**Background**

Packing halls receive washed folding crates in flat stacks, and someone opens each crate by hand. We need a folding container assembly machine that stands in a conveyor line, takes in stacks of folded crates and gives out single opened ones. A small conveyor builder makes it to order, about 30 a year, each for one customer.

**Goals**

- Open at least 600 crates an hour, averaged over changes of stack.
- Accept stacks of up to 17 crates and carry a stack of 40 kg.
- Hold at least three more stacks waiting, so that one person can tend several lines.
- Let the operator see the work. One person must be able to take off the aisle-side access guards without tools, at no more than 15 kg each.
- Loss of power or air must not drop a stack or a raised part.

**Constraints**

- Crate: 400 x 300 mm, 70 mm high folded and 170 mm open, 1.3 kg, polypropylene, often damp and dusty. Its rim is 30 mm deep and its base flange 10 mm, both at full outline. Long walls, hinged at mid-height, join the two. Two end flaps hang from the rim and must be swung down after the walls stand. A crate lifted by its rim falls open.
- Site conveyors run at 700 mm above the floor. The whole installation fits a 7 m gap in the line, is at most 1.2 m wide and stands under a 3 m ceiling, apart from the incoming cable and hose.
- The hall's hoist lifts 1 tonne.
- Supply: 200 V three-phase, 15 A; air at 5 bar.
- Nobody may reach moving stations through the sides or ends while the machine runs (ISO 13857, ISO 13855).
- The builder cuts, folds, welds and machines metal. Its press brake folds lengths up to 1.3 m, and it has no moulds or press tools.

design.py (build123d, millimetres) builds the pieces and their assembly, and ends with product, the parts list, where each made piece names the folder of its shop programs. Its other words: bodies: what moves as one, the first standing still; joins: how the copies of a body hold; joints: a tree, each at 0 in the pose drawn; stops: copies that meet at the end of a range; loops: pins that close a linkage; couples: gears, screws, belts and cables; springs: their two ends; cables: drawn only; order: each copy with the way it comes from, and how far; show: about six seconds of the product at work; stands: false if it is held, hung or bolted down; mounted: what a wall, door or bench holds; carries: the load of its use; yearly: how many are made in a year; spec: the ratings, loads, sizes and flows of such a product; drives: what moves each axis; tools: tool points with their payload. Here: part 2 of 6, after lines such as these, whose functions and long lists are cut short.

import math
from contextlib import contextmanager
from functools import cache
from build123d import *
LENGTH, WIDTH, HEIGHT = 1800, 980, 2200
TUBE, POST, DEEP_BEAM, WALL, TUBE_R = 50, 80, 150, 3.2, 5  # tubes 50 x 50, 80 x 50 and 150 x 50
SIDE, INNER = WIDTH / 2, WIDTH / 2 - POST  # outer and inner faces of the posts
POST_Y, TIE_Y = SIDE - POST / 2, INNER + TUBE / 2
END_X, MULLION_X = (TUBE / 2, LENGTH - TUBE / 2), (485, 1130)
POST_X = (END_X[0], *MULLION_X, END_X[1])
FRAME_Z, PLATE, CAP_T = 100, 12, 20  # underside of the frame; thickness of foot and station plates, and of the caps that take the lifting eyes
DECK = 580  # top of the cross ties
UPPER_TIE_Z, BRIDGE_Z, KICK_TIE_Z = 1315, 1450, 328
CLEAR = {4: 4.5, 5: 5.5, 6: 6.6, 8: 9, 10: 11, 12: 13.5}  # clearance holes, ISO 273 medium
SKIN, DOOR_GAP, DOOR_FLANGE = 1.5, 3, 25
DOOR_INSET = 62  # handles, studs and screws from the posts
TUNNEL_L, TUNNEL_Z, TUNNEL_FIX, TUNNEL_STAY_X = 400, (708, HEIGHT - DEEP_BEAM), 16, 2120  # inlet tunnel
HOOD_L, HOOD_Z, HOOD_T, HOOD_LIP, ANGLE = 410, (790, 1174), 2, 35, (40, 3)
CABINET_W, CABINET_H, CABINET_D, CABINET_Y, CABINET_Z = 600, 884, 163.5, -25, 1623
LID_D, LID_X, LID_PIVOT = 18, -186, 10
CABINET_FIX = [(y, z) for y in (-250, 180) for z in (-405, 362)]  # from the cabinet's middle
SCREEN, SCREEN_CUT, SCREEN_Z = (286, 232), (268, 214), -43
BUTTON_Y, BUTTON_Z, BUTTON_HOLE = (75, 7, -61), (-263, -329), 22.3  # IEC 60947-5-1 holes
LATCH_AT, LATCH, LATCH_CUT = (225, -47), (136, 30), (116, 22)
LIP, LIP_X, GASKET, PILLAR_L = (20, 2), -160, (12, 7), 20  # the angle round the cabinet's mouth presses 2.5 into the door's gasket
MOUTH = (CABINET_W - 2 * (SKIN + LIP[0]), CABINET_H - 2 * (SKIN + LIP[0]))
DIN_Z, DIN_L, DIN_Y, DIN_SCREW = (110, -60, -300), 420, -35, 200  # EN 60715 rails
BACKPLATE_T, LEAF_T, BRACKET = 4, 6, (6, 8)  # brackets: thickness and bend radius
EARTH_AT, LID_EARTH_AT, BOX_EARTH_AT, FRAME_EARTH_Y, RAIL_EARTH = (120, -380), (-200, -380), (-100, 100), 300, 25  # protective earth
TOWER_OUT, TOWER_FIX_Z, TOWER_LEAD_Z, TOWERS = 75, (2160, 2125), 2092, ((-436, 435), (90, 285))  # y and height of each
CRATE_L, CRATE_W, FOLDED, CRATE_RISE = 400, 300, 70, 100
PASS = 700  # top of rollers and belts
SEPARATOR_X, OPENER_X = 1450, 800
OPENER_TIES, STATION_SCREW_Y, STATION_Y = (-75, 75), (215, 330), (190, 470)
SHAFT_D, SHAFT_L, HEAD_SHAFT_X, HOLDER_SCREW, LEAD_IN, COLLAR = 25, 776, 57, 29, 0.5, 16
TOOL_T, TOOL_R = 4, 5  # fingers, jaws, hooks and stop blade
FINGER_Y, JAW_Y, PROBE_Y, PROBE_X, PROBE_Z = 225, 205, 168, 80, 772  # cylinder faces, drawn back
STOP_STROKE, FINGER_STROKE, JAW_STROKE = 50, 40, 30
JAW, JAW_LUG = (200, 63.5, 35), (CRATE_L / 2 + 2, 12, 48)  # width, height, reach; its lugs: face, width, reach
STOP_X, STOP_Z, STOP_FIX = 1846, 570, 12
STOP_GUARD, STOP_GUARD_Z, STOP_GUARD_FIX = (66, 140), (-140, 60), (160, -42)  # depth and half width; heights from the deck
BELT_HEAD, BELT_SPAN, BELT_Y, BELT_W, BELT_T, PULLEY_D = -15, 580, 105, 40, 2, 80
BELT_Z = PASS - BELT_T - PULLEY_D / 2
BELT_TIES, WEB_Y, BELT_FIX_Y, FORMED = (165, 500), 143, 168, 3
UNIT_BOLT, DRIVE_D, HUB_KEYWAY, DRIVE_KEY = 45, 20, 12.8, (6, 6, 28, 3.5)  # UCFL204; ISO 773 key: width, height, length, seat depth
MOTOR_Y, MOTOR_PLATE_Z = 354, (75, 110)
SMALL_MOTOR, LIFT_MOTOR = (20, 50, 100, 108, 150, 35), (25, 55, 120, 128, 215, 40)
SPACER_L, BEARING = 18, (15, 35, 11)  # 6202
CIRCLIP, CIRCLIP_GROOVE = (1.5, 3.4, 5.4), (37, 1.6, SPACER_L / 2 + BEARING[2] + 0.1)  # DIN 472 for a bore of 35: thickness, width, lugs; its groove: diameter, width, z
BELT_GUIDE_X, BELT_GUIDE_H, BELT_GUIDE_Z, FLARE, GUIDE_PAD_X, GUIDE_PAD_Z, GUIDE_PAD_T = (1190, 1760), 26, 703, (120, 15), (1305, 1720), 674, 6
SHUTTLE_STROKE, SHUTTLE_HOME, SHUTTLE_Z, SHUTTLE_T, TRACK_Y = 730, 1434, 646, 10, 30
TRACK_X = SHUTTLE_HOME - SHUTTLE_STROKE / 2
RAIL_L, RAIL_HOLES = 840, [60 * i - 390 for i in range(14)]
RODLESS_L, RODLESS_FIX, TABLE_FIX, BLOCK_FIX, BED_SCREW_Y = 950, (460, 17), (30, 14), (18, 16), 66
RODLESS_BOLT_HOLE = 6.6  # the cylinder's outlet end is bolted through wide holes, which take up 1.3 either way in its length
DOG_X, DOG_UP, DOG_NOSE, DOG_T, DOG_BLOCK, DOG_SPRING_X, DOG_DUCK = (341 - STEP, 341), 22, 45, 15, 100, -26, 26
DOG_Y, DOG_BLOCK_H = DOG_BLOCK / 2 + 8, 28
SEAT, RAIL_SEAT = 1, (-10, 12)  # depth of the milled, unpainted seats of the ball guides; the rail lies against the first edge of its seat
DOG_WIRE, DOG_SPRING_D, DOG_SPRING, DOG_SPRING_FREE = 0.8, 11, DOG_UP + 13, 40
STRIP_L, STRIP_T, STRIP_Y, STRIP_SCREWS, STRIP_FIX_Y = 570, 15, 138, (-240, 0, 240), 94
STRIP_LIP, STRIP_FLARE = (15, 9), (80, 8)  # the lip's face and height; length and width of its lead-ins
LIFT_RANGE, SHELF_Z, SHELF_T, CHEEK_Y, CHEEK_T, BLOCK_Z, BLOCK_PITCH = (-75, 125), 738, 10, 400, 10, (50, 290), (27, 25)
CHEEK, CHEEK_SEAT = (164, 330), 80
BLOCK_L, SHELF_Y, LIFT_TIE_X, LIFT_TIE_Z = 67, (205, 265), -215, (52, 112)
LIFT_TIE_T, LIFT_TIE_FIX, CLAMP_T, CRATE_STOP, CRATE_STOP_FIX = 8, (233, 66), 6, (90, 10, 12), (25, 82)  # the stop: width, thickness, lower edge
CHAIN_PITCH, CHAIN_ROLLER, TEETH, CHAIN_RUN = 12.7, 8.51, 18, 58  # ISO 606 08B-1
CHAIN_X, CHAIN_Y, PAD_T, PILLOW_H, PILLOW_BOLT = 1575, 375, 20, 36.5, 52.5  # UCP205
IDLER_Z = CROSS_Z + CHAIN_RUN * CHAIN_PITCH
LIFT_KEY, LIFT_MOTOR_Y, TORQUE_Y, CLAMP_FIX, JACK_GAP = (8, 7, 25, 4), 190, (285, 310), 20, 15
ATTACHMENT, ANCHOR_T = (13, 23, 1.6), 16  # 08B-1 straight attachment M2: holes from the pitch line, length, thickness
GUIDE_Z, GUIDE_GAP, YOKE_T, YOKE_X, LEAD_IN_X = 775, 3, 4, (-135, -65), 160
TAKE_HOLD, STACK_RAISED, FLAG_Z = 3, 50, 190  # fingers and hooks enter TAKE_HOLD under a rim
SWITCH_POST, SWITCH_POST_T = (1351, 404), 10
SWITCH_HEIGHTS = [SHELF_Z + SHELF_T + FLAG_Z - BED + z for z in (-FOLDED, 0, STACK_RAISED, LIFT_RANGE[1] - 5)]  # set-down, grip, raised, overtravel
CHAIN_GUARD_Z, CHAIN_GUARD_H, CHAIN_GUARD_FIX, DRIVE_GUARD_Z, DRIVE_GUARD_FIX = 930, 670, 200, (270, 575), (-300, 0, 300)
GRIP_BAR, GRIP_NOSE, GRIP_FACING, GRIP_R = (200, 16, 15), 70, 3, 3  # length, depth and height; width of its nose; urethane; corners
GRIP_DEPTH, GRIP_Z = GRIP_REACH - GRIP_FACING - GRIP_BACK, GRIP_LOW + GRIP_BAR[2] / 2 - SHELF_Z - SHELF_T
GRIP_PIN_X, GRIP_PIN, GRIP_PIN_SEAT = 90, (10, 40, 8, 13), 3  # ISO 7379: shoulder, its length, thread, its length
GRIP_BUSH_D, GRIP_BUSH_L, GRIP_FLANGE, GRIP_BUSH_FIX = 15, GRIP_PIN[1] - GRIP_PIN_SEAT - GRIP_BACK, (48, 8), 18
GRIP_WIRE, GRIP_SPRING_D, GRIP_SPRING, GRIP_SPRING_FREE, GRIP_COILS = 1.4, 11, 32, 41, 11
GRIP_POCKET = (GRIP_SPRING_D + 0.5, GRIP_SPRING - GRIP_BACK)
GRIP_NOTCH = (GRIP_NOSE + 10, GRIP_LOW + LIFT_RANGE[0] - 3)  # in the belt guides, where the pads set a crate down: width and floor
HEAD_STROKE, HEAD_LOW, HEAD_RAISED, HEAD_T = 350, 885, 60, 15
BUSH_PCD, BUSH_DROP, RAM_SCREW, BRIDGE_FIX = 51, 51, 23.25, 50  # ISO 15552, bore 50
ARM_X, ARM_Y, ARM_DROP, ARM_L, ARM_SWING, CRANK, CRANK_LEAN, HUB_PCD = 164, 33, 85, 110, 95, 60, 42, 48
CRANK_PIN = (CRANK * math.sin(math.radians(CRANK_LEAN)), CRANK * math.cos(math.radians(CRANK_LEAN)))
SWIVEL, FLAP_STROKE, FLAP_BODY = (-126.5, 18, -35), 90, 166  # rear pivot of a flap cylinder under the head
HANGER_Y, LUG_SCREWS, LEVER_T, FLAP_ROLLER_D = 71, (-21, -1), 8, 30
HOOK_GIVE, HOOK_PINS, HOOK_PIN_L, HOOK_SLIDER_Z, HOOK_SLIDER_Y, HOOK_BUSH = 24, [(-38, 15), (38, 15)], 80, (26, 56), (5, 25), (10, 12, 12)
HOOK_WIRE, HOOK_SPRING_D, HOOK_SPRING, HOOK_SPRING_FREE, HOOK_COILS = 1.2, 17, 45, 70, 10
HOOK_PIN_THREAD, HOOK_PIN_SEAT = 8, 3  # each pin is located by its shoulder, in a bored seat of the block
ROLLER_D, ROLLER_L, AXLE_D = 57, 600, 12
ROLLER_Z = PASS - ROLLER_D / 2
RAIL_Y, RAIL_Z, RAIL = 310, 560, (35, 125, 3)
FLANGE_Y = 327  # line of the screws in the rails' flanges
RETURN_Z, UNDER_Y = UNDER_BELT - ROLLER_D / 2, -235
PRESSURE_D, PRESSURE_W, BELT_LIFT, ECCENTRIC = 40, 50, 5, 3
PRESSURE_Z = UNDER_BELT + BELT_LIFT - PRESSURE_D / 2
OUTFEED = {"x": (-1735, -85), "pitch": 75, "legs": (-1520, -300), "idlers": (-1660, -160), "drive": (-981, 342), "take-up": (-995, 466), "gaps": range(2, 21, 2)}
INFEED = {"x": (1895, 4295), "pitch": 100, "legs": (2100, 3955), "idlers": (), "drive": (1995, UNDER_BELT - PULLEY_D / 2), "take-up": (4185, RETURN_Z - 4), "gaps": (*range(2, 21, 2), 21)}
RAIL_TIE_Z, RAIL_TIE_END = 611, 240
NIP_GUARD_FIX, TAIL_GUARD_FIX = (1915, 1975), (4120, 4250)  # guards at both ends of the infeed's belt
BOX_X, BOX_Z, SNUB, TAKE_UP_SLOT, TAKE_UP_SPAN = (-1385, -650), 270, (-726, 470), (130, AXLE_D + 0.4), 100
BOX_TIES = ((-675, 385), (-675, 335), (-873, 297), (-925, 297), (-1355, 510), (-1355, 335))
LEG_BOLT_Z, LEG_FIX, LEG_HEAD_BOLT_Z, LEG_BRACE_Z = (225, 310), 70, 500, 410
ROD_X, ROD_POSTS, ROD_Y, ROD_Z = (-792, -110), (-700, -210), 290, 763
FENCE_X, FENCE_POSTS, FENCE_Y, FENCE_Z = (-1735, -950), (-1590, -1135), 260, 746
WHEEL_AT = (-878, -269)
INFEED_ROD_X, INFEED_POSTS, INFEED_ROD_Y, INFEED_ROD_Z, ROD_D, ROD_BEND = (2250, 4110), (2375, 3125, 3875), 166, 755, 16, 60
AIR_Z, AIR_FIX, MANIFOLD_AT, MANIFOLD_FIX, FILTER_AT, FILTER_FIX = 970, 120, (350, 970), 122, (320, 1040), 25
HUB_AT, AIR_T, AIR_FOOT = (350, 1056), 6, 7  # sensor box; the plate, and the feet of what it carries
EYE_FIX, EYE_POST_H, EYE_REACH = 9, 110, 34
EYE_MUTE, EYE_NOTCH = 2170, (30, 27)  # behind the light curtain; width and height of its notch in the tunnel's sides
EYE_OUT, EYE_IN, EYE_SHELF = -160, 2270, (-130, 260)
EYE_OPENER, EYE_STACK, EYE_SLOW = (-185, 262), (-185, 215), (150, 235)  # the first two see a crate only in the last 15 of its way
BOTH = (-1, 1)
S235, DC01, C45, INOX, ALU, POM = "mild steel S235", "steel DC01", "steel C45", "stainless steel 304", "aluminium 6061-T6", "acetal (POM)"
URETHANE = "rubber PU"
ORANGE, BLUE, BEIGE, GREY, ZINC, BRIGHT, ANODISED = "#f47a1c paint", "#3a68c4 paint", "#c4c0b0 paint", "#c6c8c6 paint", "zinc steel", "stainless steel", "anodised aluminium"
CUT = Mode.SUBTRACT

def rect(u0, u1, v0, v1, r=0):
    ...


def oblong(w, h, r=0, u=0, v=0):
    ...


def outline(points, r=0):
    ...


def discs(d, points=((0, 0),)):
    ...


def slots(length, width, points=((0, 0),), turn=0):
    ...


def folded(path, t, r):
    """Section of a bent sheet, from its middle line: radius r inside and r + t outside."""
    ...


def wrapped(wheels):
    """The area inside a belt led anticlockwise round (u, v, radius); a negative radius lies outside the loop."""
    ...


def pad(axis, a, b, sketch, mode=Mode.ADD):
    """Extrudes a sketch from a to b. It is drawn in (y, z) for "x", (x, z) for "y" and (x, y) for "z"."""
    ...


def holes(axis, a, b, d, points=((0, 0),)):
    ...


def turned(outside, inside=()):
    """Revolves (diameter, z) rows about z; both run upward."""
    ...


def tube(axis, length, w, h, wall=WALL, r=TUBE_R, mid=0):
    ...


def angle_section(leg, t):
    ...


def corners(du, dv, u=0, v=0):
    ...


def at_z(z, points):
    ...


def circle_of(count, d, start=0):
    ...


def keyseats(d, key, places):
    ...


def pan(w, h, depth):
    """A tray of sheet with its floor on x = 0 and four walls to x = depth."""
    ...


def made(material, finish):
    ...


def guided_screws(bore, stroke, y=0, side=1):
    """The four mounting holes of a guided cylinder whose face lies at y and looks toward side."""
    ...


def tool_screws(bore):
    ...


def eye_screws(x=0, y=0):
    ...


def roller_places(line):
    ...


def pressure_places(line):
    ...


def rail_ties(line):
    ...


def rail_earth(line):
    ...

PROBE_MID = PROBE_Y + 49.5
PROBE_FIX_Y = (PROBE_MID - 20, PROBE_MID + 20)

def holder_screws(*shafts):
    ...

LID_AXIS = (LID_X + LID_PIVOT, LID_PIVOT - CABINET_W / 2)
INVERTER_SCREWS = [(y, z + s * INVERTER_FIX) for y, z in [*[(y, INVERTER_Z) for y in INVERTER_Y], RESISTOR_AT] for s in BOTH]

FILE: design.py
@made(DC01, BEIGE)
def make_cabinet_door():
    with BuildPart() as p:
        pan(CABINET_W, CABINET_H + 0.6, LID_D)
        pad("x", 0, SKIN, oblong(*SCREEN_CUT, 1, 0, SCREEN_Z), CUT)
        pad("x", 0, SKIN, slots(*LATCH_CUT, [LATCH_AT], 90), CUT)
        holes("x", 0, SKIN, BUTTON_HOLE, [(y, z) for y in BUTTON_Y for z in BUTTON_Z])
        holes("x", 0, SKIN, 5, [LID_EARTH_AT])
        for s in BOTH:  # the corners at the hinges swing past the cabinet's walls
            pad("z", s * (CABINET_H / 2 - 3), s * CABINET_H, rect(LID_D - 4, LID_D, -CABINET_W / 2, 5 - CABINET_W / 2), CUT)
        holes("z", -CABINET_H, CABINET_H, 6.3, [(LID_PIVOT, LID_AXIS[1])])
    return p.part


def cabinet_lip(length):  # a mitred angle: one leg closes on the wall as a gutter, the other enters the door
    leg = LIP[0]
    with BuildPart() as p:
        pad("x", -length / 2 - leg, length / 2 + leg, angle_section(*LIP))
        for s in BOTH:
            pad("z", 0, leg, outline([(s * length / 2, 0), (s * (length / 2 + leg), 0), (s * (length / 2 + leg), leg)]), CUT)
    return p.part


@made(S235, BEIGE)
def make_short_lip():
    return cabinet_lip(MOUTH[0])


@made(S235, BEIGE)
def make_long_lip():
    return cabinet_lip(MOUTH[1])


@made(S235, BEIGE)
def make_hinge_leaf():  # cranked, so that the door's flange swings past it
    back = LIP_X - LIP[1] - LID_AXIS[0]
    with BuildPart() as p:
        pad("z", -LEAF_T / 2, LEAF_T / 2, outline([(-6, -6), (6, -6), (6, 18), (back, 18), (back, 60), (-6, 60)], 3))
        holes("z", -LEAF_T, LEAF_T, 5)
    return p.part


@made(S235, BEIGE)
def make_latch_keeper():
    with BuildPart() as p:
        pad("x", 0, FORMED, outline([(0, -30), (0, 30), (-43, 15), (-43, -15)]))
    return p.part


@made(S235, ZINC)
def make_backplate():
    with BuildPart() as p:
        pad("x", -BACKPLATE_T, 0, rect(-270, 200, -419, 380, 5))
        holes("x", -BACKPLATE_T, 0, CLEAR[8], CABINET_FIX)
        holes("x", -BACKPLATE_T, 0, 4, [(DIN_Y + s * DIN_SCREW, z) for z in DIN_Z for s in BOTH] + INVERTER_SCREWS)
        holes("x", -BACKPLATE_T, 0, 5, [EARTH_AT])  # self-clinching stud
    return p.part


@made(S235, ZINC)
def make_tower_bracket():
    t = BRACKET[0]
    with BuildPart() as p:
        pad("y", -18, 18, folded([(-t / 2, -90), (-t / 2, -t / 2), (-TOWER_OUT - 20, -t / 2)], *BRACKET))
        holes("x", -t, 0, CLEAR[6], [(0, z - HEIGHT) for z in TOWER_FIX_Z])
        holes("z", -t, 0, 18.5, [(-TOWER_OUT, 0)])
    return p.part


@made(S235, ORANGE)
def make_air_plate():
    with BuildPart() as p:
        pad("y", -AIR_T, 0, rect(8, MULLION_X[0] + 17, -AIR_FIX - 20, AIR_FIX + 20, 5))
        holes("y", -AIR_T, 0, CLEAR[6], [(x, s * AIR_FIX) for x in POST_X[:2] for s in BOTH])
        holes("y", -AIR_T, 0, 5, [(x + s * MANIFOLD_FIX, z - AIR_Z) for x, z in (MANIFOLD_AT, HUB_AT) for s in BOTH])
    return p.part


# ================================================================ twin belts
def belt_frame(side):  # about the head shaft
    top, foot, web = PULLEY_D / 2 - FORMED / 2, DECK - BELT_Z + FORMED / 2, side * (WEB_Y + FORMED / 2)
    with BuildPart() as p:
        pad("x", -65, BELT_SPAN + 30, folded([(side * 82, top), (web, top), (web, foot), (side * 185, foot)], FORMED, FORMED))
        for x0, x1 in ((-65, 45), (BELT_SPAN - 45, BELT_SPAN + 30)):  # the slider bed ends at the pulleys
            pad("y", 0, side * 200, rect(x0, x1, 31, 50), CUT)
        holes("y", 0, side * 200, 36)
        holes("y", 0, side * 200, CLEAR[10], [(s * UNIT_BOLT, 0) for s in BOTH])
        holes("y", 0, side * 200, CLEAR[6], [(LENGTH - BELT_HEAD - x, GUIDE_PAD_Z - BELT_Z) for x in GUIDE_PAD_X])
        pad("y", 0, side * 200, slots(24, 8.5, [(BELT_SPAN - 3, 0)]), CUT)  # belt tension
        holes("z", foot - 2, foot + 2, CLEAR[6], [(x, side * BELT_FIX_Y) for x in (STOP_FIX, *BELT_TIES)])
    return p.part


@made(S235, ZINC)
def make_left_belt_frame():
    return belt_frame(1)


@made(S235, ZINC)
def make_right_belt_frame():
    return belt_frame(-1)


def keyed_shaft(d, y0, y1, key, seats):
    with BuildPart() as p:
        pad("y", y0, y1, discs(d))  # h7 ground bar
        chamfer(p.edges().filter_by(GeomType.CIRCLE), LEAD_IN)
        keyseats(d, key, seats)
    return p.part


LINE_MOTOR_Y = RAIL_Y + 90
HEAD_KEYS, LINE_KEYS, CROSS_KEYS = (-BELT_Y, BELT_Y, 25 - MOTOR_Y), (UNDER_Y, LINE_MOTOR_Y - 25), (LIFT_MOTOR_Y, 10 - CHAIN_Y, CHAIN_Y - 10)


@made(C45, "blackened steel")
def make_head_shaft():
    return keyed_shaft(DRIVE_D, -MOTOR_Y - 48, 184, DRIVE_KEY, HEAD_KEYS)


@made(C45, "blackened steel")
def make_conveyor_shaft():
    return keyed_shaft(DRIVE_D, -RAIL_Y - 12, LINE_MOTOR_Y + 48, DRIVE_KEY, LINE_KEYS)


@made(C45, "blackened steel")
def make_cross_shaft():
    return keyed_shaft(SHAFT_D, -TIE_Y - 24, TIE_Y + 24, LIFT_KEY, CROSS_KEYS)


CROWN = [(PULLEY_D - 2, -23), (PULLEY_D - 0.6, -22), (PULLEY_D, -10), (PULLEY_D, 10), (PULLEY_D - 0.6, 22), (PULLEY_D - 2, 23)]
BEARING_SEAT = [(31, -23), (30, -22.5), (30, -20), (34.98, -20), (34.98, 24.4), (36.2, 25)]  # 35 N7 for two 6202, between a shoulder and a circlip
DRIVE_PULLEY = ([*CROWN, (40, 23), (40, 36), (38, 37)], [(21, -23), (20, -22.5), (20, 36.5), (21, 37)])
TAIL_PULLEY = ([*CROWN, (50, 23), (50, 24.5), (49, 25)], BEARING_SEAT)
ARM_HUB = ([(58, -23), (60, -22), (60, 24), (58, 25)], BEARING_SEAT)
STUB_AXLE = ([(20, -25), (21, -24.5), (21, -20), (15, -20), (15, 36.7), (13.4, 37.5)], ())
SPACER = ([(20.4, 0), (21, 0.3), (21, SPACER_L - 0.3), (20.4, SPACER_L)], [(15.25, 0), (15.25, SPACER_L)])
OUTER_SPACER = ([(34.2, 0), (34.8, 0.3), (34.8, SPACER_L - 0.3), (34.2, SPACER_L)], [(30, 0), (30, SPACER_L)])
MOTOR_SPACER = ([(17, 0), (18, 0.5), (18, 36.5), (17, 37)], [(9, 0), (9, 37)])


@made(ALU, ANODISED)
def make_drive_pulley():
    with BuildPart() as p:
        turned(*DRIVE_PULLEY)
        pad("z", -23, 37, rect(0, HUB_KEYWAY, -3, 3), CUT)
        holes("y", 0, 20, 6, [(0, 30)])
    return p.part


def circlip_groove():
    d, width, z = CIRCLIP_GROOVE
    holes("z", z, z + width, d)


@made(ALU, ANODISED)
def make_tail_pulley():
    with BuildPart() as p:
        turned(*TAIL_PULLEY)
        circlip_groove()
    return p.part


@made(C45, "blackened steel")
def make_stub_axle():
    with BuildPart() as p:
        turned(*STUB_AXLE)
        holes("z", 19.5, 37.5, 8)
    return p.part


@made(S235, ZINC)
def make_spacer():
    with BuildPart() as p:
        turned(*SPACER)
    return p.part


@made(ALU, "aluminium")
def make_outer_spacer():
    with BuildPart() as p:
        turned(*OUTER_SPACER)
    return p.part


@made(S235, ZINC)
def make_motor_spacer():
    with BuildPart() as p:
        turned(*MOTOR_SPACER)
    return p.part


@made(S235, GREY)
def make_motor_plate():
    with BuildPart() as p:
        pad("y", 0, 6, outline([(-50, -50), (58, -50), (58, 125), (20, 125), (20, 50), (-50, 50)], 5))
        holes("y", 0, 6, 40)
        holes("y", 0, 6, CLEAR[8], [(-SMALL_MOTOR[5], s * SMALL_MOTOR[5]) for s in BOTH])
        holes("y", 0, 6, CLEAR[6], [(END_X[0] - BELT_HEAD, z) for z in MOTOR_PLATE_Z])
    return p.part


STOP_GUARD_SCREWS = [(s * STOP_GUARD_FIX[0], STOP_GUARD_FIX[1]) for s in BOTH]


@made(S235, ORANGE)
def make_stop_bracket():  # its long leg shuts the belts' nips off from below
    with BuildPart() as p:
        pad("y", -185, 185, folded([(-164, -3), (-3, -3), (-3, STOP_GUARD_Z[0])], *BRACKET))
        holes("z", -6, 0, CLEAR[6], [(LENGTH - BELT_HEAD - STOP_FIX - STOP_X, s * BELT_FIX_Y) for s in BOTH])
        holes("x", -6, 0, 6, guided_screws(32, STOP_STROKE, STOP_Z - DECK) + STOP_GUARD_SCREWS)
    return p.part


@made(DC01, ORANGE)
def make_stop_guard():  # round the stop's cylinder and slide
    (low, high), t = STOP_GUARD_Z, SKIN / 2
    x, y, tab = STOP_GUARD[0] - t, STOP_GUARD[1] - t, STOP_GUARD_FIX[0] + 15
    with BuildPart() as p:
        pad("z", low + 3 * SKIN, high, folded([(t, -tab), (t, -y), (x, -y), (x, y), (t, y), (t, tab)], SKIN, SKIN))
        pad("y", -tab, tab, rect(-1, 3 * SKIN, -15, high), CUT)
        pad("y", 3 * SKIN - y, y - 3 * SKIN, folded([(1, low + t), (x, low + t), (x, 0)], SKIN, SKIN))
        holes("x", 0, SKIN, CLEAR[6], STOP_GUARD_SCREWS)
        holes("x", x - t, x + t, 14, [(0, STOP_Z - DECK + y) for _, y, _ in guided_leads(32, STOP_STROKE)])
    return p.part


@made(INOX, BRIGHT)
def make_belt_guide():  # it centres the lowest crate within 2, ahead of the slide strips' lips, and dips under the base pad
    length, a, t = BELT_GUIDE_X[1] - BELT_GUIDE_X[0], math.radians(FLARE[1]), FORMED / 2
    x, half, floor = SEPARATOR_X - BELT_GUIDE_X[0], GRIP_NOTCH[0] / 2, GRIP_NOTCH[1] - BELT_GUIDE_Z
    with BuildPart() as p:
        pad("z", -BELT_GUIDE_H / 2, BELT_GUIDE_H / 2, folded([(0, t), (length, t), (length + FLARE[0] * math.cos(a), t + FLARE[0] * math.sin(a))], FORMED, FORMED))
        pad("y", 0, FORMED, rect(x - half - BELT_GUIDE_H, x + half + BELT_GUIDE_H, floor - BELT_GUIDE_H, 0, 10))
        pad("y", 0, FORMED, rect(x - half, x + half, floor, BELT_GUIDE_H, FORMED), CUT)
    return p.part


@made(INOX, BRIGHT)
def make_front_belt_guide():  # the same blank, flared the other way
    with BuildPart() as p:
        add(make_belt_guide())
        mirror(about=Plane.XZ, mode=Mode.REPLACE)
    return p.part


@made(INOX, BRIGHT)
def make_guide_pad():
    with BuildPart() as p:
        pad("y", -GUIDE_PAD_T / 2, GUIDE_PAD_T / 2, rect(-15, 15, -12, PASS - 3 - GUIDE_PAD_Z, 2))
        holes("y", -GUIDE_PAD_T, GUIDE_PAD_T, CLEAR[6])
    return p.part


def blade(screws, width, height, reach, lugs=(), root=(0, 3)):
    """A bent tool of a guided cylinder: its upright starts at root (y, z), its blade's far side is at z = height. On the sides in lugs it runs on past the crate's end."""
    (face, wide, far), y, z = JAW_LUG, root[0] + TOOL_T / 2, height - TOOL_T / 2
    ends = [s * (face + wide if s in lugs else width / 2) for s in BOTH]
    pad("x", *ends, folded([(y, root[1]), (y, z), (reach, z)], TOOL_T, TOOL_R))
    holes("y", root[0], root[0] + TOOL_T, CLEAR[6], screws)
    for s, x in zip(BOTH, ends):
        if s in lugs:
            pad("z", height - TOOL_T, height, rect(s * face, x, reach - 3, far, 2))
        else:  # lead-in at the corner
            pad("z", height - TOOL_T, height, outline([(x, reach - 6), (x, reach), (x - s * 6, reach)]), CUT)


@made(INOX, BRIGHT)
def make_stop_blade():
    with BuildPart() as p:
        blade(tool_screws(32), 260, 54, PASS - 5 - STOP_Z)
    return p.part


GRIP_PINS = [(s * GRIP_PIN_X, 0) for s in BOTH]
PAD_BUSH_SCREWS = [(s * GRIP_BUSH_FIX, 0) for s in BOTH]
PAD_BUSH = ([(GRIP_BUSH_D - 1, -3.5), (GRIP_BUSH_D, -3), (GRIP_BUSH_D, 0), (GRIP_FLANGE[0] - 1, 0), (GRIP_FLANGE[0], 0.5), (GRIP_FLANGE[0], GRIP_FLANGE[1] - 0.5),
             (GRIP_FLANGE[0] - 1, GRIP_FLANGE[1]), (GRIP_BUSH_D, GRIP_FLANGE[1]), (GRIP_BUSH_D, GRIP_BUSH_L - 0.3), (GRIP_BUSH_D - 0.6, GRIP_BUSH_L)],
            [(GRIP_PIN[0] + 0.2, -3.5), (GRIP_PIN[0] + 0.2, GRIP_BUSH_L)])


@made(INOX, BRIGHT)
def make_finger():
    with BuildPart() as p:
        blade(tool_screws(32), 240, 59, 45)
        holes("y", 0, TOOL_T, GRIP_POCKET[0], [(0, GRIP_Z)])  # it centres the pad's spring on the cylinder's plate
        holes("y", 0, TOOL_T, GRIP_BUSH_D + 0.4, [(x, GRIP_Z) for x, _ in GRIP_PINS])
        holes("y", 0, TOOL_T, 4, [(x + u, GRIP_Z) for x, _ in GRIP_PINS for u, _ in PAD_BUSH_SCREWS])
    return p.part


@made(ALU, ANODISED)
def make_base_pad():  # its back on z = 0, its nose toward -z
    length, depth, height = GRIP_BAR
    half = [(length / 2, 0), (length / 2, -depth), (GRIP_NOSE / 2, -depth), (GRIP_NOSE / 2, -GRIP_DEPTH)]
    with BuildPart() as p:
        pad("y", -height / 2, height / 2, outline(half + [(-x, z) for x, z in half[::-1]], GRIP_R))
        for x, _ in tool_screws(32):  # room for the heads of the finger's screws
            pad("y", -height, height, oblong(16, 14, GRIP_R, x), CUT)
        holes("z", -GRIP_POCKET[1], 0, GRIP_POCKET[0])
        holes("z", -depth, 0, GRIP_PIN[2], GRIP_PINS)
        with Locations(*GRIP_PINS):  # H7 for the shoulders of ISO 7379 screws
            CounterSinkHole(GRIP_PIN[0] / 2, GRIP_PIN[0] / 2 + LEAD_IN, GRIP_PIN_SEAT, counter_sink_angle=90)
    return p.part


@made(URETHANE, "#c9a24a rubber")
def make_pad_facing():  # 70 Shore A
    with BuildPart() as p:
        pad("z", 0, GRIP_FACING, oblong(GRIP_NOSE - 2 * GRIP_R, GRIP_BAR[2], 1))
    return p.part


@made("phosphor bronze", "bronze")
def make_pad_bush():  # greased
    with BuildPart() as p:
        turned(*PAD_BUSH)
        holes("z", 0, GRIP_FLANGE[1], CLEAR[4], PAD_BUSH_SCREWS)
    return p.part


@made("spring steel", "steel")
def make_pad_spring():
    with BuildPart() as p:
        turned(*[[(d, 0), (d, GRIP_SPRING)] for d in (GRIP_SPRING_D, GRIP_SPRING_D - 2 * GRIP_WIRE)])
    return p.part


@made(INOX, BRIGHT)
def make_front_clamp_jaw():  # it closes 1.5 over the crate's base, at the shuttle's middle switch; its lug stops the crate under the head
    with BuildPart() as p:
        blade(tool_screws(25), *JAW, lugs=(-1,))
    return p.part


@made(INOX, BRIGHT)
def make_rear_clamp_jaw():  # it closes once the crate stands; its second lug holds the crate back until the returning dogs have ducked under it
    with BuildPart() as p:
        blade(tool_screws(25), *JAW, lugs=BOTH)
    return p.part


HOOK_SCREWS = [(x, sum(HOOK_SLIDER_Z) / 2 + 1) for x, _ in tool_screws(20)]
CUP_T = HOOK_PIN_L - HOOK_PIN_SEAT - HOOK_SPRING - HOOK_SLIDER_Z[1] + HOOK_SLIDER_Z[0]
CUP_L = CUP_T + HOOK_SPRING - HOOK_GIVE
SPRING_CUP = ([(17.4, 0), (18, 0.3), (18, CUP_T), (14, CUP_T), (14, CUP_L - 0.5), (13, CUP_L)], [(10.2, 0), (10.2, CUP_L)])


@made(INOX, BRIGHT)
def make_rim_hook():  # two prongs
    with BuildPart() as p:
        blade(HOOK_SCREWS, 270, 152, 35, root=(HOOK_SLIDER_Y[0] - TOOL_T, HOOK_SLIDER_Z[0] + 2))
        pad("y", 0, 35, rect(-85, 85, HOOK_SLIDER_Z[1], 200, 15), CUT)
    return p.part


@made(ALU, ANODISED)
def make_hook_block():
    with BuildPart() as p:
        pad("x", -50, 50, rect(0, HOOK_SLIDER_Y[1], HOOK_SLIDER_Z[0] - 20, HOOK_SLIDER_Z[0]))
        holes("y", 0, HOOK_SLIDER_Y[1], CLEAR[6], tool_screws(20))
        holes("z", 0, HOOK_SLIDER_Z[0], HOOK_PIN_THREAD, HOOK_PINS)
        with Locations(*at_z(HOOK_SLIDER_Z[0], HOOK_PINS)):  # H7 for the shoulders of ISO 7379 screws
            CounterSinkHole(HOOK_BUSH[0] / 2, HOOK_BUSH[0] / 2 + LEAD_IN, HOOK_PIN_SEAT, counter_sink_angle=90)
    return p.part


@made(ALU, ANODISED)
def make_hook_slider():
    with BuildPart() as p:
        pad("x", -50, 50, rect(*HOOK_SLIDER_Y, *HOOK_SLIDER_Z))
        holes("y", *HOOK_SLIDER_Y, 6, HOOK_SCREWS)
        holes("z", *HOOK_SLIDER_Z, HOOK_BUSH[1], HOOK_PINS)  # H7 for ISO 3547 bushes
    return p.part


@made(POM, "white plastic")
def make_spring_cup():  # it seats the spring on the pin's head and ends the hook's travel
    with BuildPart() as p:
        turned(*SPRING_CUP)
    return p.part


@made("spring steel", "steel")
def make_hook_spring():
    with BuildPart() as p:
        turned(*[[(d, 0), (d, HOOK_SPRING)] for d in (HOOK_SPRING_D, HOOK_SPRING_D - 2 * HOOK_WIRE)])
    return p.part


@made(POM, "white plastic")
def make_probe_pad():
    with BuildPart() as p:
        pad("z", 0, 10, oblong(70, 30, 6))
        with Locations(*[(x, 0, 10) for x, _ in tool_screws(20)]):
            CounterSinkHole(CLEAR[6] / 2, 6.8, counter_sink_angle=90)
    return p.part


@made(S235, ORANGE)
def make_probe_stand():
    top, t = PROBE_Z - DECK, BRACKET[0]
    with BuildPart() as p:
        pad("y", -31, 31, folded([(-18, t / 2), (28, t / 2), (28, top - t / 2), (PROBE_X + 40, top - t / 2)], *BRACKET))
        holes("z", 0, t, CLEAR[6], [(0, PROBE_MID - y) for y in PROBE_FIX_Y])
        holes("z", top - t, top, 5, [(PROBE_X + x, y) for x, y in guided_screws(20, JAW_STROKE, PROBE_MID - PROBE_Y)])
    return p.part


@made(S235, ZINC)
def make_sensor_post():
    with BuildPart() as p:
        pad("x", -17, 17, folded([(12, 2), (-18, 2), (-18, EYE_POST_H - 2), (-EYE_REACH - 16, EYE_POST_H - 2)], 4, 4))
        holes("z", 0, 4, CLEAR[4], eye_screws())
        holes("z", EYE_POST_H - 4, EYE_POST_H, 4, eye_screws(0, -EYE_REACH))
    return p.part


# ================================================================ shuttle
SEPARATOR_TIES = [LENGTH - BELT_HEAD - x for x in BELT_TIES]
BED_SCREWS = [(x - TRACK_X, s * BED_SCREW_Y) for x in (*[OPENER_X + t for t in OPENER_TIES], *SEPARATOR_TIES) for s in BOTH]
RODLESS_BOLTS, RODLESS_SCREWS = [[(end * RODLESS_FIX[0], s * RODLESS_FIX[1] - TRACK_Y) for s in BOTH] for end in BOTH]
DOG_BLOCK_SCREWS = [(0, -20), (0, 20)]


@made(S235, ORANGE)
def make_shuttle_bed():
    with BuildPart() as p:
        pad("z", 0, PLATE, rect(-RODLESS_L / 2 - 10, SEPARATOR_TIES[0] - TRACK_X + 25, -77, 77, 5))
        pad("x", -LENGTH, LENGTH, rect(*[TRACK_Y + y for y in RAIL_SEAT], PLATE - SEAT, PLATE), CUT)
        holes("z", 0, PLATE, CLEAR[6], BED_SCREWS)
        holes("z", 0, PLATE, 5, [(x, TRACK_Y) for x in RAIL_HOLES] + RODLESS_SCREWS)
        holes("z", 0, PLATE, RODLESS_BOLT_HOLE, RODLESS_BOLTS)
    return p.part


@made(ALU, ANODISED)
def make_shuttle_plate():
    with BuildPart() as p:
        pad("z", 0, SHUTTLE_T, rect(DOG_X[0] - DOG_NOSE - 5, DOG_X[1] + 18, -67, 67, 3))
        for x0, x1 in ((DOG_X[0] + 35, -65), (65, DOG_X[1] - 65)):
            for s in BOTH:
                pad("z", 0, SHUTTLE_T, rect(x0, x1, s * 40, s * 90, 12), CUT)
        holes("z", 0, SHUTTLE_T, CLEAR[5], corners(*TABLE_FIX, 0, -TRACK_Y) + corners(*BLOCK_FIX, 0, TRACK_Y))
        holes("z", 0, SHUTTLE_T, 6, [(x, y) for x in DOG_X for _, y in DOG_BLOCK_SCREWS])
        holes("z", SHUTTLE_T - 5, SHUTTLE_T, DOG_SPRING_D + 0.5, [(x + DOG_SPRING_X, s * DOG_Y) for x in DOG_X for s in BOTH])  # spring seats
    return p.part


@made(ALU, ANODISED)
def make_shuttle_riser():
    with BuildPart() as p:
        pad("x", -27, 27, rect(-23, 23, 0, 25))
        holes("z", 0, 25, CLEAR[5], corners(*BLOCK_FIX))
    return p.part


@made(ALU, ANODISED)
def make_dog_block():
    with BuildPart() as p:
        pad("y", -DOG_BLOCK / 2, DOG_BLOCK / 2, rect(-12.5, 12.5, 0, DOG_BLOCK_H))
        with Locations(*at_z(DOG_BLOCK_H, DOG_BLOCK_SCREWS)):
            CounterSinkHole(CLEAR[6] / 2, 6.8, counter_sink_angle=90)
        for s in BOTH:
            holes("y", s * DOG_BLOCK / 2, s * (DOG_BLOCK / 2 - 14), 6, [(0, DOG_UP)])
    return p.part

@made(POM, "white plastic")
def make_dog():  # the nose pushes, the heel bears on the plate, the ramp ducks under a crate
    with BuildPart() as p:
        pad("y", -DOG_T / 2, DOG_T / 2, outline([(-DOG_NOSE, -2), (-14, -2), (2, -DOG_UP), (17, -DOG_UP), (17, 8), (7 - DOG_NOSE, 40), (-DOG_NOSE, 40)], 2))
        holes("y", -DOG_T, DOG_T, 8.1)
        holes("z", -2, 8, DOG_SPRING_D + 0.8, [(DOG_SPRING_X, 0)])
    return p.part


@made("spring steel", "steel")
def make_dog_spring():
    with BuildPart() as p:
        turned(*[[(d, 0), (d, DOG_SPRING)] for d in (DOG_SPRING_D, DOG_SPRING_D - 2 * DOG_WIRE)])
    return p.part


@made(S235, ZINC)
def make_strip_carrier():
    top = PASS - STRIP_T - DECK
    with BuildPart() as p:
        pad("x", -STRIP_L / 2, STRIP_L / 2, folded([(82, 1.5), (117.5, 1.5), (117.5, top - 1.5), (163, top - 1.5)], FORMED, FORMED))
        holes("z", 0, FORMED, CLEAR[6], [(s * (OPENER_X + x - LENGTH / 2), STRIP_FIX_Y) for x in OPENER_TIES for s in BOTH])
        holes("z", top - FORMED, top, CLEAR[6], [(x, STRIP_Y) for x in STRIP_SCREWS])
    return p.part


STRIP_SECTION = [(-20, -STRIP_T), (25, -STRIP_T), (25, STRIP_LIP[1]), (STRIP_LIP[0] + 3, STRIP_LIP[1]), (STRIP_LIP[0], STRIP_LIP[1] - 3), (STRIP_LIP[0], 0), (-20, 0)]


@made("HDPE", "white plastic")
def make_slide_strip():  # a length of lipped wear profile, its ends sawn to ramps and its lip flared
    (lip, high), (run, flare) = STRIP_LIP, STRIP_FLARE
    with BuildPart() as p:
        pad("x", -STRIP_L / 2, STRIP_L / 2, outline(STRIP_SECTION))
        for s in BOTH:
            pad("z", 0, high, outline([(s * (STRIP_L / 2 - run), lip), (s * STRIP_L / 2, lip), (s * STRIP_L / 2, lip + flare)]), CUT)
            pad("y", -20, 25, outline([(s * STRIP_L / 2, -STRIP_T), (s * STRIP_L / 2, STRIP_T), (s * (STRIP_L / 2 - 2 * STRIP_T), STRIP_T)]), CUT)
        with Locations(*[(x, 0, 0) for x in STRIP_SCREWS]):
            CounterSinkHole(CLEAR[6] / 2, 6.8, counter_sink_angle=90)
    return p.part


# ================================================================ stack lift
SEPARATOR_SCREWS = [(x - SEPARATOR_X, y) for x in SEPARATOR_TIES for y in STATION_SCREW_Y]
OPENER_SCREWS = [(x, -y) for x in OPENER_TIES for y in STATION_SCREW_Y]
SWITCH_POST_SCREWS = [(-34, -10), (-34, 10)]
# A holder floats 1.5 either way under its washers and is tightened where the carriage, run to that end, has put the shaft.
# It grips by a short land, 25 H7, so that a seat that leans does not bend the shaft.
HOLDER_FLOAT = 1.5
SHAFT_HOLDER = ([(77, 0), (78, 0.5), (78, 9.5), (77, 10), (37, 10), (37, 29.5), (36, 30)], [(27, 0), (26, 0.5), (26, 15), (25, 15.5), (25, 24.5), (26, 25), (26, 29.5), (27, 30)])


@made(S235, ORANGE)
def make_separator_plate():
    with BuildPart() as p:
        pad("z", -PLATE / 2, PLATE / 2, rect(-205, 225, *STATION_Y, 5))
        pad("z", -PLATE, PLATE, oblong(110, 40, 8, CHAIN_X - SEPARATOR_X, CHAIN_Y), CUT)
        holes("z", -PLATE, PLATE, CLEAR[8], SEPARATOR_SCREWS)
        holes("z", -PLATE, PLATE, 6, holder_screws((0, TIE_Y)) + [(SWITCH_POST[0] - SEPARATOR_X + x, SWITCH_POST[1] + y) for x, y in SWITCH_POST_SCREWS])
        holes("z", -PLATE, PLATE, 4, eye_screws(*EYE_STACK) + eye_screws(*EYE_SLOW))
    return p.part


@made(ALU, ANODISED)
def make_shaft_holder():
    with BuildPart() as p:
        turned(*SHAFT_HOLDER)
        holes("z", 0, 10, 6 + 2 * HOLDER_FLOAT, holder_screws((0, 0)))
        holes("y", 0, 19, 6, [(0, 20)])
    return p.part


@made("hardened shaft steel", "ground steel")
def make_guide_shaft():
    with BuildPart() as p:
        pad("z", 0, SHAFT_L, discs(SHAFT_D))  # g6 as sold
        chamfer(p.edges().filter_by(GeomType.CIRCLE), LEAD_IN)
    return p.part


@made(S235, ORANGE)
def make_lift_shelf():  # one on each side: they sink past the belts to set the stack down
    (inner, outer), edge, back = SHELF_Y, CHEEK_Y + CHEEK_T - 2 * SEAT, LIFT_TIE_X - 13
    with BuildPart() as p:
        pad("z", -SHELF_T / 2, SHELF_T / 2, outline([(back, inner), (62, inner), (62, edge), (-85, edge), (-85, 360), (back, outer)], 6))
        holes("z", -SHELF_T, SHELF_T, 6, guided_screws(32, FINGER_STROKE, FINGER_Y, -1))
        holes("z", -SHELF_T, SHELF_T, 4, eye_screws(*EYE_SHELF))
    return p.part


LIFT_TIE_SCREWS = [(0, LIFT_TIE_FIX[1] + s * CLAMP_FIX) for s in BOTH]
CRATE_STOP_SCREWS = [(s * CRATE_STOP_FIX[0], CRATE_STOP_FIX[1]) for s in BOTH]


@made(S235, ORANGE)
def make_lift_tie():  # it joins the shelves over the folded crate's way out; its wide holes let each side find its own shaft before it is clamped
    t = LIFT_TIE_T / 2
    with BuildPart() as p:
        pad("x", -t, t, rect(5 - SHELF_Y[1], SHELF_Y[1] - 5, 20, LIFT_TIE_Z[1], 3))
        pad("x", -t, t, oblong(2 * SHELF_Y[0] + 4, 2 * LIFT_TIE_Z[0], 15), CUT)
        holes("x", -t, t, CLEAR[10], [(s * LIFT_TIE_FIX[0], z) for s in BOTH for _, z in LIFT_TIE_SCREWS])
        holes("x", -t, t, 6, CRATE_STOP_SCREWS)
    return p.part


@made(S235, ORANGE)
def make_tie_lug():
    with BuildPart() as p:
        pad("x", 0, PLATE, rect(-20, 20, 0, LIFT_TIE_Z[1] - 8))
        holes("x", 0, PLATE, 8, LIFT_TIE_SCREWS)
    return p.part


@made(S235, ZINC)
def make_clamp_plate():  # it spreads two screw heads over slots or wide holes
    with BuildPart() as p:
        pad("z", 0, CLAMP_T, oblong(2 * CLAMP_FIX + 28, 28, 4))
        holes("z", 0, CLAMP_T, CLEAR[8], [(s * CLAMP_FIX, 0) for s in BOTH])
    return p.part


@made(POM, "white plastic")
def make_crate_stop():  # at gripping height it stops the lowest crate by its rim; it rises out of the way with the stack
    width, t, low = CRATE_STOP
    with BuildPart() as p:
        pad("z", 0, t, rect(-width / 2, width / 2, low, LIFT_TIE_Z[1], 4))
        with Locations(*at_z(t, CRATE_STOP_SCREWS)):
            CounterSinkHole(CLEAR[6] / 2, 6.8, counter_sink_angle=90)
    return p.part


CHEEK_SCREWS = [point for z in BLOCK_Z for point in corners(*BLOCK_PITCH, 0, z)]
ANCHOR_SCREWS = [(0, (i - 1.5) * CHAIN_PITCH) for i in range(4)]


@made(S235, ORANGE)
def make_lift_cheek():  # a flag on each edge, so that it fits both sides; the blocks' seat is milled after welding
    x, top = CHEEK[0] / 2, CHEEK[1]
    half = [(56, 0), (x, 12), (x, FLAG_Z - 10), (90, FLAG_Z - 10), (90, FLAG_Z + 10), (x, FLAG_Z + 10), (x, top - 40), (50, top)]
    with BuildPart() as p:
        pad("y", -CHEEK_T, 0, outline(half + [(-u, v) for u, v in half[::-1]], 2))
        pad("z", 0, top, rect(-CHEEK_SEAT / 2, CHEEK_SEAT / 2, -CHEEK_T, SEAT - CHEEK_T), CUT)
        holes("y", -CHEEK_T, 0, CLEAR[8], CHEEK_SCREWS)
    return p.part


@made(S235, ORANGE)
def make_lift_brace():
    with BuildPart() as p:
        pad("x", -3, 3, outline([(10, 0), (160, 0), (160, 12), (12, 280), (0, 280), (0, 10)]))
    return p.part


@made(S235, ORANGE)
def make_chain_anchor():
    with BuildPart() as p:
        pad("z", -30, 30, rect(-24, 6, 0, ANCHOR_T))
        holes("y", 0, ANCHOR_T, 4, ANCHOR_SCREWS)
    return p.part


@made(S235, ORANGE)
def make_idler_plate():
    rise = UPPER_TIE_Z - IDLER_Z
    with BuildPart() as p:
        pad("y", -5, 5, rect(-38, 38, -25, rise + 58, 8))
        holes("y", -5, 5, 12.4)
        pad("y", -5, 5, slots(28, 10, [(s * CLAMP_FIX, rise) for s in BOTH], 90), CUT)  # chain tension
    return p.part


@made(S235, ORANGE)
def make_jack_lug():  # its screw stands on the top tie: it tensions the chain and carries the idler's load
    with BuildPart() as p:
        pad("z", 0, 10, rect(-25, 25, -TUBE / 2 - 15, 0))
        holes("z", 0, 10, 8, [(0, -TUBE / 2)])
    return p.part


TORQUE_FACE = LIFT_MOTOR_Y + LIFT_MOTOR[2] / 2


@made(S235, ORANGE)
def make_torque_arm():  # about the cross shaft
    top, x, t = PAD_T + PILLOW_H, SEPARATOR_TIES[0] - CHAIN_X, BRACKET[0]
    with BuildPart() as p:
        pad("x", -55, x + 22, folded([(t / 2, -56), (t / 2, top - t / 2), (75, top - t / 2)], *BRACKET))
        pad("y", 0, 80, rect(-80, x - 25, -24, 90, 10), CUT)
        holes("y", 0, t, CLEAR[8], [(s * LIFT_MOTOR[5], -LIFT_MOTOR[5]) for s in BOTH])
        holes("z", top - t, top, CLEAR[8], [(x, y - TORQUE_FACE) for y in TORQUE_Y])
    return p.part


@made(S235, ORANGE)
def make_switch_post():
    with BuildPart() as p:
        pad("x", -SWITCH_POST_T, 0, rect(-20, 20, SWITCH_POST_T, SWITCH_HEIGHTS[-1] + 25, 2))
        pad("x", -SWITCH_POST_T, 0, slots(26, 12.4, [(0, z) for z in SWITCH_HEIGHTS], 90), CUT)  # each switch is set in its slot
    return p.part


@made(S235, ORANGE)
def make_switch_foot():
    with BuildPart() as p:
        pad("z", 0, SWITCH_POST_T, rect(-48, 8, -22, 22, 3))
        holes("z", 0, SWITCH_POST_T, CLEAR[6], SWITCH_POST_SCREWS)
    return p.part


CHAIN_GUARD_SCREWS = [(LENGTH - TUBE - DOOR_INSET - CHAIN_X, s * CHAIN_GUARD_FIX) for s in BOTH]


@made(S235, ORANGE)
def make_chain_guard():  # between a chain and the stacks' way in
    inner, outer = 24 - CHAIN_Y, FORMED / 2 - INNER
    with BuildPart() as p:
        pad("z", -CHAIN_GUARD_H / 2, CHAIN_GUARD_H / 2, folded([(-51, inner), (53, inner), (53, outer), (130, outer)], FORMED, FORMED))
        holes("y", -INNER, FORMED - INNER, CLEAR[5], CHAIN_GUARD_SCREWS)
    return p.part


DRIVE_GUARD_SCREWS = [(y, DECK - TUBE / 2 - DRIVE_GUARD_Z[0]) for y in DRIVE_GUARD_FIX]


@made(S235, ORANGE)
def make_drive_guard():  # it shuts the cross shaft and its sprockets off from the opening under the infeed
    with BuildPart() as p:
        pad("x", 0, FORMED, rect(DOOR_GAP - INNER, INNER - DOOR_GAP, 0, DRIVE_GUARD_Z[1] - DRIVE_GUARD_Z[0], 5))
        holes("x", 0, FORMED, CLEAR[6], DRIVE_GUARD_SCREWS)
    return p.part


@made(INOX, BRIGHT)
def make_stack_guide():
    with BuildPart() as p:
        pad("z", 0, HEIGHT - TUBE - GUIDE_Z, angle_section(*ANGLE))
    return p.part


GUIDE_X, GUIDE_Y = -CRATE_L / 2 - ANGLE[1] - 0.5, CRATE_W / 2 + GUIDE_GAP


@made(INOX, BRIGHT)
def make_guide_yoke():
    back, tip = GUIDE_Y + ANGLE[1], GUIDE_Y + ANGLE[1] * math.sqrt(2)
    with BuildPart() as p:
        pad("z", -YOKE_T / 2, YOKE_T / 2, outline([(GUIDE_X, back), (GUIDE_X + 40, back), (GUIDE_X + 80, tip + 40), (LEAD_IN_X - 40, tip + 40), (LEAD_IN_X, tip),
                                                 (LEAD_IN_X + 40, tip + 40), (-45, 400), (-45, 462), (-155, 462), (GUIDE_X, 220)]))
        pad("z", -YOKE_T, YOKE_T, outline([(-150, 240), (75, 240), (-110, 385)], 15), CUT)
        holes("z", -YOKE_T, YOKE_T, CLEAR[6], [(x, y) for x in YOKE_X for y in (TIE_Y, POST_Y)])
    return p.part


# ================================================================ opening station
HEAD_SHAFTS = corners(HEAD_SHAFT_X, TIE_Y)
CLAMP_RISER, CLAMP_RISER_Y = 60, -JAW_Y - 50
ARM_HANGER_SCREWS = [(-11, 7.5), (11, 7.5)]
LIFT_POST = ([(38, 0), (40, 1), (40, 79), (38, 80)], ())
FLAP_ROLLER = ([(27, 0), (FLAP_ROLLER_D, 1.5), (FLAP_ROLLER_D, 28), (27, 29.5)], [(10.2, 0), (10.2, 29.5)])


@made(S235, ORANGE)
def make_opener_plate():
    with BuildPart() as p:
        pad("z", 0, PLATE, rect(-205, 205, -STATION_Y[0], -STATION_Y[1], 5))
        holes("z", 0, PLATE, CLEAR[8], OPENER_SCREWS)
        holes("z", 0, PLATE, 6, holder_screws(*HEAD_SHAFTS[::2]))
        holes("z", 0, PLATE, 4, eye_screws(-EYE_OPENER[0], -EYE_OPENER[1]))
    return p.part


@made(S235, ORANGE)
def make_clamp_riser():
    with BuildPart() as p:
        tube("y", 68, CLAMP_RISER, CLAMP_RISER, 6, 8)
        holes("z", 0, CLAMP_RISER, 5, guided_screws(25, JAW_STROKE, -JAW_Y - CLAMP_RISER_Y))
    return p.part


@made(ALU, ORANGE)
def make_head_plate():
    quarter = [(195, 100), (60, 220), (60, 350), (92, 395), (92, 466)]
    half = quarter + [(-x, y) for x, y in quarter[::-1]]
    hangers = [(ARM_X + x, HANGER_Y + y) for x, y in ARM_HANGER_SCREWS] + [(SWIVEL[0] + x, SWIVEL[1] + 15.5) for x in LUG_SCREWS]
    with BuildPart() as p:
        pad("z", 0, HEAD_T, outline(half + [(-x, -y) for x, y in half], 10))
        holes("z", 0, HEAD_T, 40.4, HEAD_SHAFTS)
        holes("z", 0, HEAD_T, 5, [(x + u, y + v) for x, y in HEAD_SHAFTS for u, v in circle_of(4, BUSH_PCD, 45)] + [point for s in BOTH for point in guided_screws(20, JAW_STROKE, -s * JAW_Y, s)])
        holes("z", 0, HEAD_T, CLEAR[6], [(s * x, s * y) for x, y in hangers for s in BOTH])
        holes("z", 0, HEAD_T, CLEAR[12])
        holes("z", 0, HEAD_T, 70, [(0, s * 120) for s in BOTH])  # hose ways
    return p.part


@made(ALU, ANODISED)
def make_arm_hanger():
    with BuildPart() as p:
        pad("z", -ARM_DROP - 15, 0, rect(-20, 20, 0, 15))
        holes("z", -14, 0, 6, ARM_HANGER_SCREWS)
        holes("y", 0, 15, 8.5, [(0, -ARM_DROP)])
    return p.part


@made(ALU, ANODISED)
def make_cylinder_lug():
    with BuildPart() as p:
        pad("z", SWIVEL[2] - 12, 0, rect(-31, 9, 0, 15))
        holes("z", -14, 0, 6, [(x, 7.5) for x in LUG_SCREWS])
        holes("y", 0, 15, 6, [(0, SWIVEL[2])])
    return p.part


@made(ALU, ANODISED)
def make_arm_hub():
    with BuildPart() as p:
        turned(*ARM_HUB)
        circlip_groove()
        holes("z", -23, -10, 5, circle_of(4, HUB_PCD))
    return p.part


@made(S235, ZINC)
def make_flap_lever():
    with BuildPart() as p:
        pad("y", 0, LEVER_T, wrapped([(0, 0, 20), (-ARM_L, 0, 12)]))
        pad("y", 0, LEVER_T, wrapped([(0, 0, 20), (*CRANK_PIN, 12)]))
        pad("y", 0, LEVER_T, discs(62))
        holes("y", 0, LEVER_T, 28)
        holes("y", 0, LEVER_T, CLEAR[5], circle_of(4, HUB_PCD))
        holes("y", 0, LEVER_T, 8, [(-ARM_L, 0), CRANK_PIN])
    return p.part


@made(POM, "white plastic")
def make_flap_roller():
    with BuildPart() as p:
        turned(*FLAP_ROLLER)
    return p.part


@made(ALU, ANODISED)
def make_lift_post():
    with BuildPart() as p:
        turned(*LIFT_POST)
        holes("z", 56, 80, 16)  # M16 x 1.5
        holes("z", 0, 28, 12)
    return p.part


BRIDGE_SCREWS = [(x - OPENER_X, s * BRIDGE_FIX) for x in MULLION_X for s in BOTH]


@made(S235, ORANGE)
def make_bridge_plate():
    with BuildPart() as p:
        pad("z", -PLATE, 0, rect(MULLION_X[0] - OPENER_X - 22, MULLION_X[1] - OPENER_X + 22, -90, 90, 5))
        holes("z", -PLATE, 0, 40.4)
        holes("z", -PLATE, 0, CLEAR[8], BRIDGE_SCREWS + corners(RAM_SCREW, RAM_SCREW))
    return p.part


# ================================================================ roller conveyors
BOX_FIX = (BOX_X[0] + 60, sum(BOX_X) / 2, BOX_X[1] - 60)
WHEEL_SCREWS = [(-22, 0), (22, 0)]
GUIDE_WHEEL = ([(124, 0), (130, 3), (130, 16.5), (124, 19.5)], [(10.2, 0), (10.2, 19.5)])


def drive_holes(side, x, z):
    """Shaft way and bolts of a flange bearing; at the rear also the gearmotor's screws."""
    holes("y", 0, side * FORMED, 25, [(x, z)])
    holes("y", 0, side * FORMED, CLEAR[10], [(x + s * UNIT_BOLT, z) for s in BOTH])
    if side > 0:
        holes("y", 0, FORMED, CLEAR[8], [(x + s * SMALL_MOTOR[5], z + SMALL_MOTOR[5]) for s in BOTH])


def side_rail(line, side, below=(), above=(), eyes=()):
    """A channel about its middle, the web's inner face on y = 0."""
    flange, height, t = RAIL
    mid, half = sum(line["x"]) / 2, (line["x"][1] - line["x"][0]) / 2
    rollers = [x - mid for x in roller_places(line)]
    row = lambda xs: [(x - mid, side * (FLANGE_Y - RAIL_Y)) for x in xs]
    with BuildPart() as p:
        pad("x", -half, half, rect(0, side * flange, 0, height))
        pad("x", -half, half, rect(side * t, side * flange, t, height - t), CUT)
        holes("y", 0, side * t, AXLE_D + 0.2, [(x, ROLLER_Z - RAIL_Z) for x in rollers])
        if side < 0:
            holes("y", 0, -t, CLEAR[8], [(x + ECCENTRIC - mid, PRESSURE_Z - RAIL_Z) for x in pressure_places(line)])
        holes("y", 0, side * t, CLEAR[8], [(x - mid, RAIL_TIE_Z - RAIL_Z) for x in rail_ties(line)] + [(x, z) for x in rollers[2:-2] for z in (22, 72)])
        holes("y", 0, side * t, 24, [(x + line["pitch"] / 2, 36) for x in rollers[3:-2:5]])
        holes("z", 0, t, CLEAR[6], row([x + s * LEG_FIX for x in line["legs"] for s in BOTH] + list(below)))
        if side > 0:
            holes("z", 0, t, CLEAR[5], row([rail_earth(line)]))
        for d, xs in ((CLEAR[6], above), (CLEAR[4], [x for eye in eyes for x, _ in eye_screws(eye)])):
            if xs:
                holes("z", height - t, height, d, row(xs))
        if line is INFEED:
            drive_holes(side, line["drive"][0] - mid, line["drive"][1] - RAIL_Z)
            pad("y", 0, side * t, slots(*TAKE_UP_SLOT, [(line["take-up"][0] - mid, line["take-up"][1] - RAIL_Z)]), CUT)
        else:
            holes("y", 0, side * t, AXLE_D + 0.2, [(x - mid, RETURN_Z - RAIL_Z) for x in line["idlers"]])
    return p.part


@made(S235, GREY)
def make_front_outfeed_rail():
    return side_rail(OUTFEED, -1, BOX_FIX, [*ROD_POSTS, *FENCE_POSTS, *(WHEEL_AT[0] + x for x, _ in WHEEL_SCREWS)], [EYE_OUT])


@made(S235, GREY)
def make_rear_outfeed_rail():
    return side_rail(OUTFEED, 1, BOX_FIX, ROD_POSTS)


@made(S235, GREY)
def make_front_infeed_rail():
    return side_rail(INFEED, -1, NIP_GUARD_FIX + TAIL_GUARD_FIX, [TUNNEL_STAY_X, *INFEED_POSTS])


@made(S235, GREY)
def make_rear_infeed_rail():
    return side_rail(INFEED, 1, TAIL_GUARD_FIX, [TUNNEL_STAY_X, *INFEED_POSTS], [EYE_IN, EYE_MUTE])


TAIL_GUARD_SCREWS = [(x - INFEED["x"][1], s * FLANGE_Y) for x in TAIL_GUARD_FIX for s in BOTH]


@made(DC01, GREY)
def make_tail_guard():  # under and behind the infeed's take-up roller
    half = RAIL_Y + RAIL[0] - 3
    with BuildPart() as p:
        pad("y", 1 - RAIL_Y, RAIL_Y - 1, folded([(-200, -SKIN / 2), (-SKIN / 2, -SKIN / 2), (-SKIN / 2, 100)], SKIN, SKIN))
        pad("z", -SKIN, 0, rect(-235, -10, -half, half, 3))
        holes("z", -SKIN, 0, CLEAR[6], TAIL_GUARD_SCREWS)
    return p.part


@made(S235, GREY)
def make_nip_guard():  # under and beside the infeed's drive pulley
    x, z = INFEED["drive"]
    floor, wall = RAIL_Z - SPACER_L - FORMED / 2 - z, UNDER_Y + 45
    with BuildPart() as p:
        pad("x", -95, 75, folded([(-FLANGE_Y - 12, floor), (wall, floor), (wall, 36)], FORMED, FORMED))
        pad("y", wall - FORMED, wall + FORMED, slots(86, 26, [(0, 30)], 90), CUT)
        holes("z", floor - FORMED, floor + FORMED, CLEAR[6], [(u - x, -FLANGE_Y) for u in NIP_GUARD_FIX])
    return p.part


@made(S235, GREY)
def make_rail_tie():
    with BuildPart() as p:
        pad("y", -RAIL_Y, RAIL_Y, oblong(20, 20))
        for s in BOTH:
            holes("y", s * RAIL_Y, s * (RAIL_Y - 17), 8)
    return p.part


def box_side(side):  # about the take-up roller
    x, z = OUTFEED["take-up"]
    top, foot, web = RAIL_Z - z - FORMED / 2, BOX_Z - z + FORMED / 2, side * FORMED / 2
    with BuildPart() as p:
        pad("x", BOX_X[0] - x, BOX_X[1] - x, folded([(side * RAIL[0], top), (web, top), (web, foot), (side * RAIL[0], foot)], FORMED, FORMED))
        pad("y", 0, side * FORMED, slots(*TAKE_UP_SLOT), CUT)
        holes("y", 0, side * FORMED, AXLE_D + 0.4, [(SNUB[0] - x, SNUB[1] - z)])
        holes("y", 0, side * FORMED, CLEAR[8], [(u - x, v - z) for u, v in BOX_TIES])
        holes("z", top - 2, top + 2, CLEAR[6], [(u - x, side * (FLANGE_Y - RAIL_Y)) for u in BOX_FIX])
        holes("z", foot - 2, foot + 2, CLEAR[6], [(BOX_FIX[0] + i * (BOX_FIX[2] - BOX_FIX[0]) / 5 - x, side * (FLANGE_Y - RAIL_Y)) for i in range(6)])
        drive_holes(side, OUTFEED["drive"][0] - x, OUTFEED["drive"][1] - z)
    return p.part


@made(S235, GREY)
def make_front_box_side():
    return box_side(-1)


@made(S235, GREY)
def make_rear_box_side():
    return box_side(1)


PAN_SCREWS = [(x - BOX_FIX[1], s * FLANGE_Y) for x in BOX_FIX[::2] for s in BOTH]
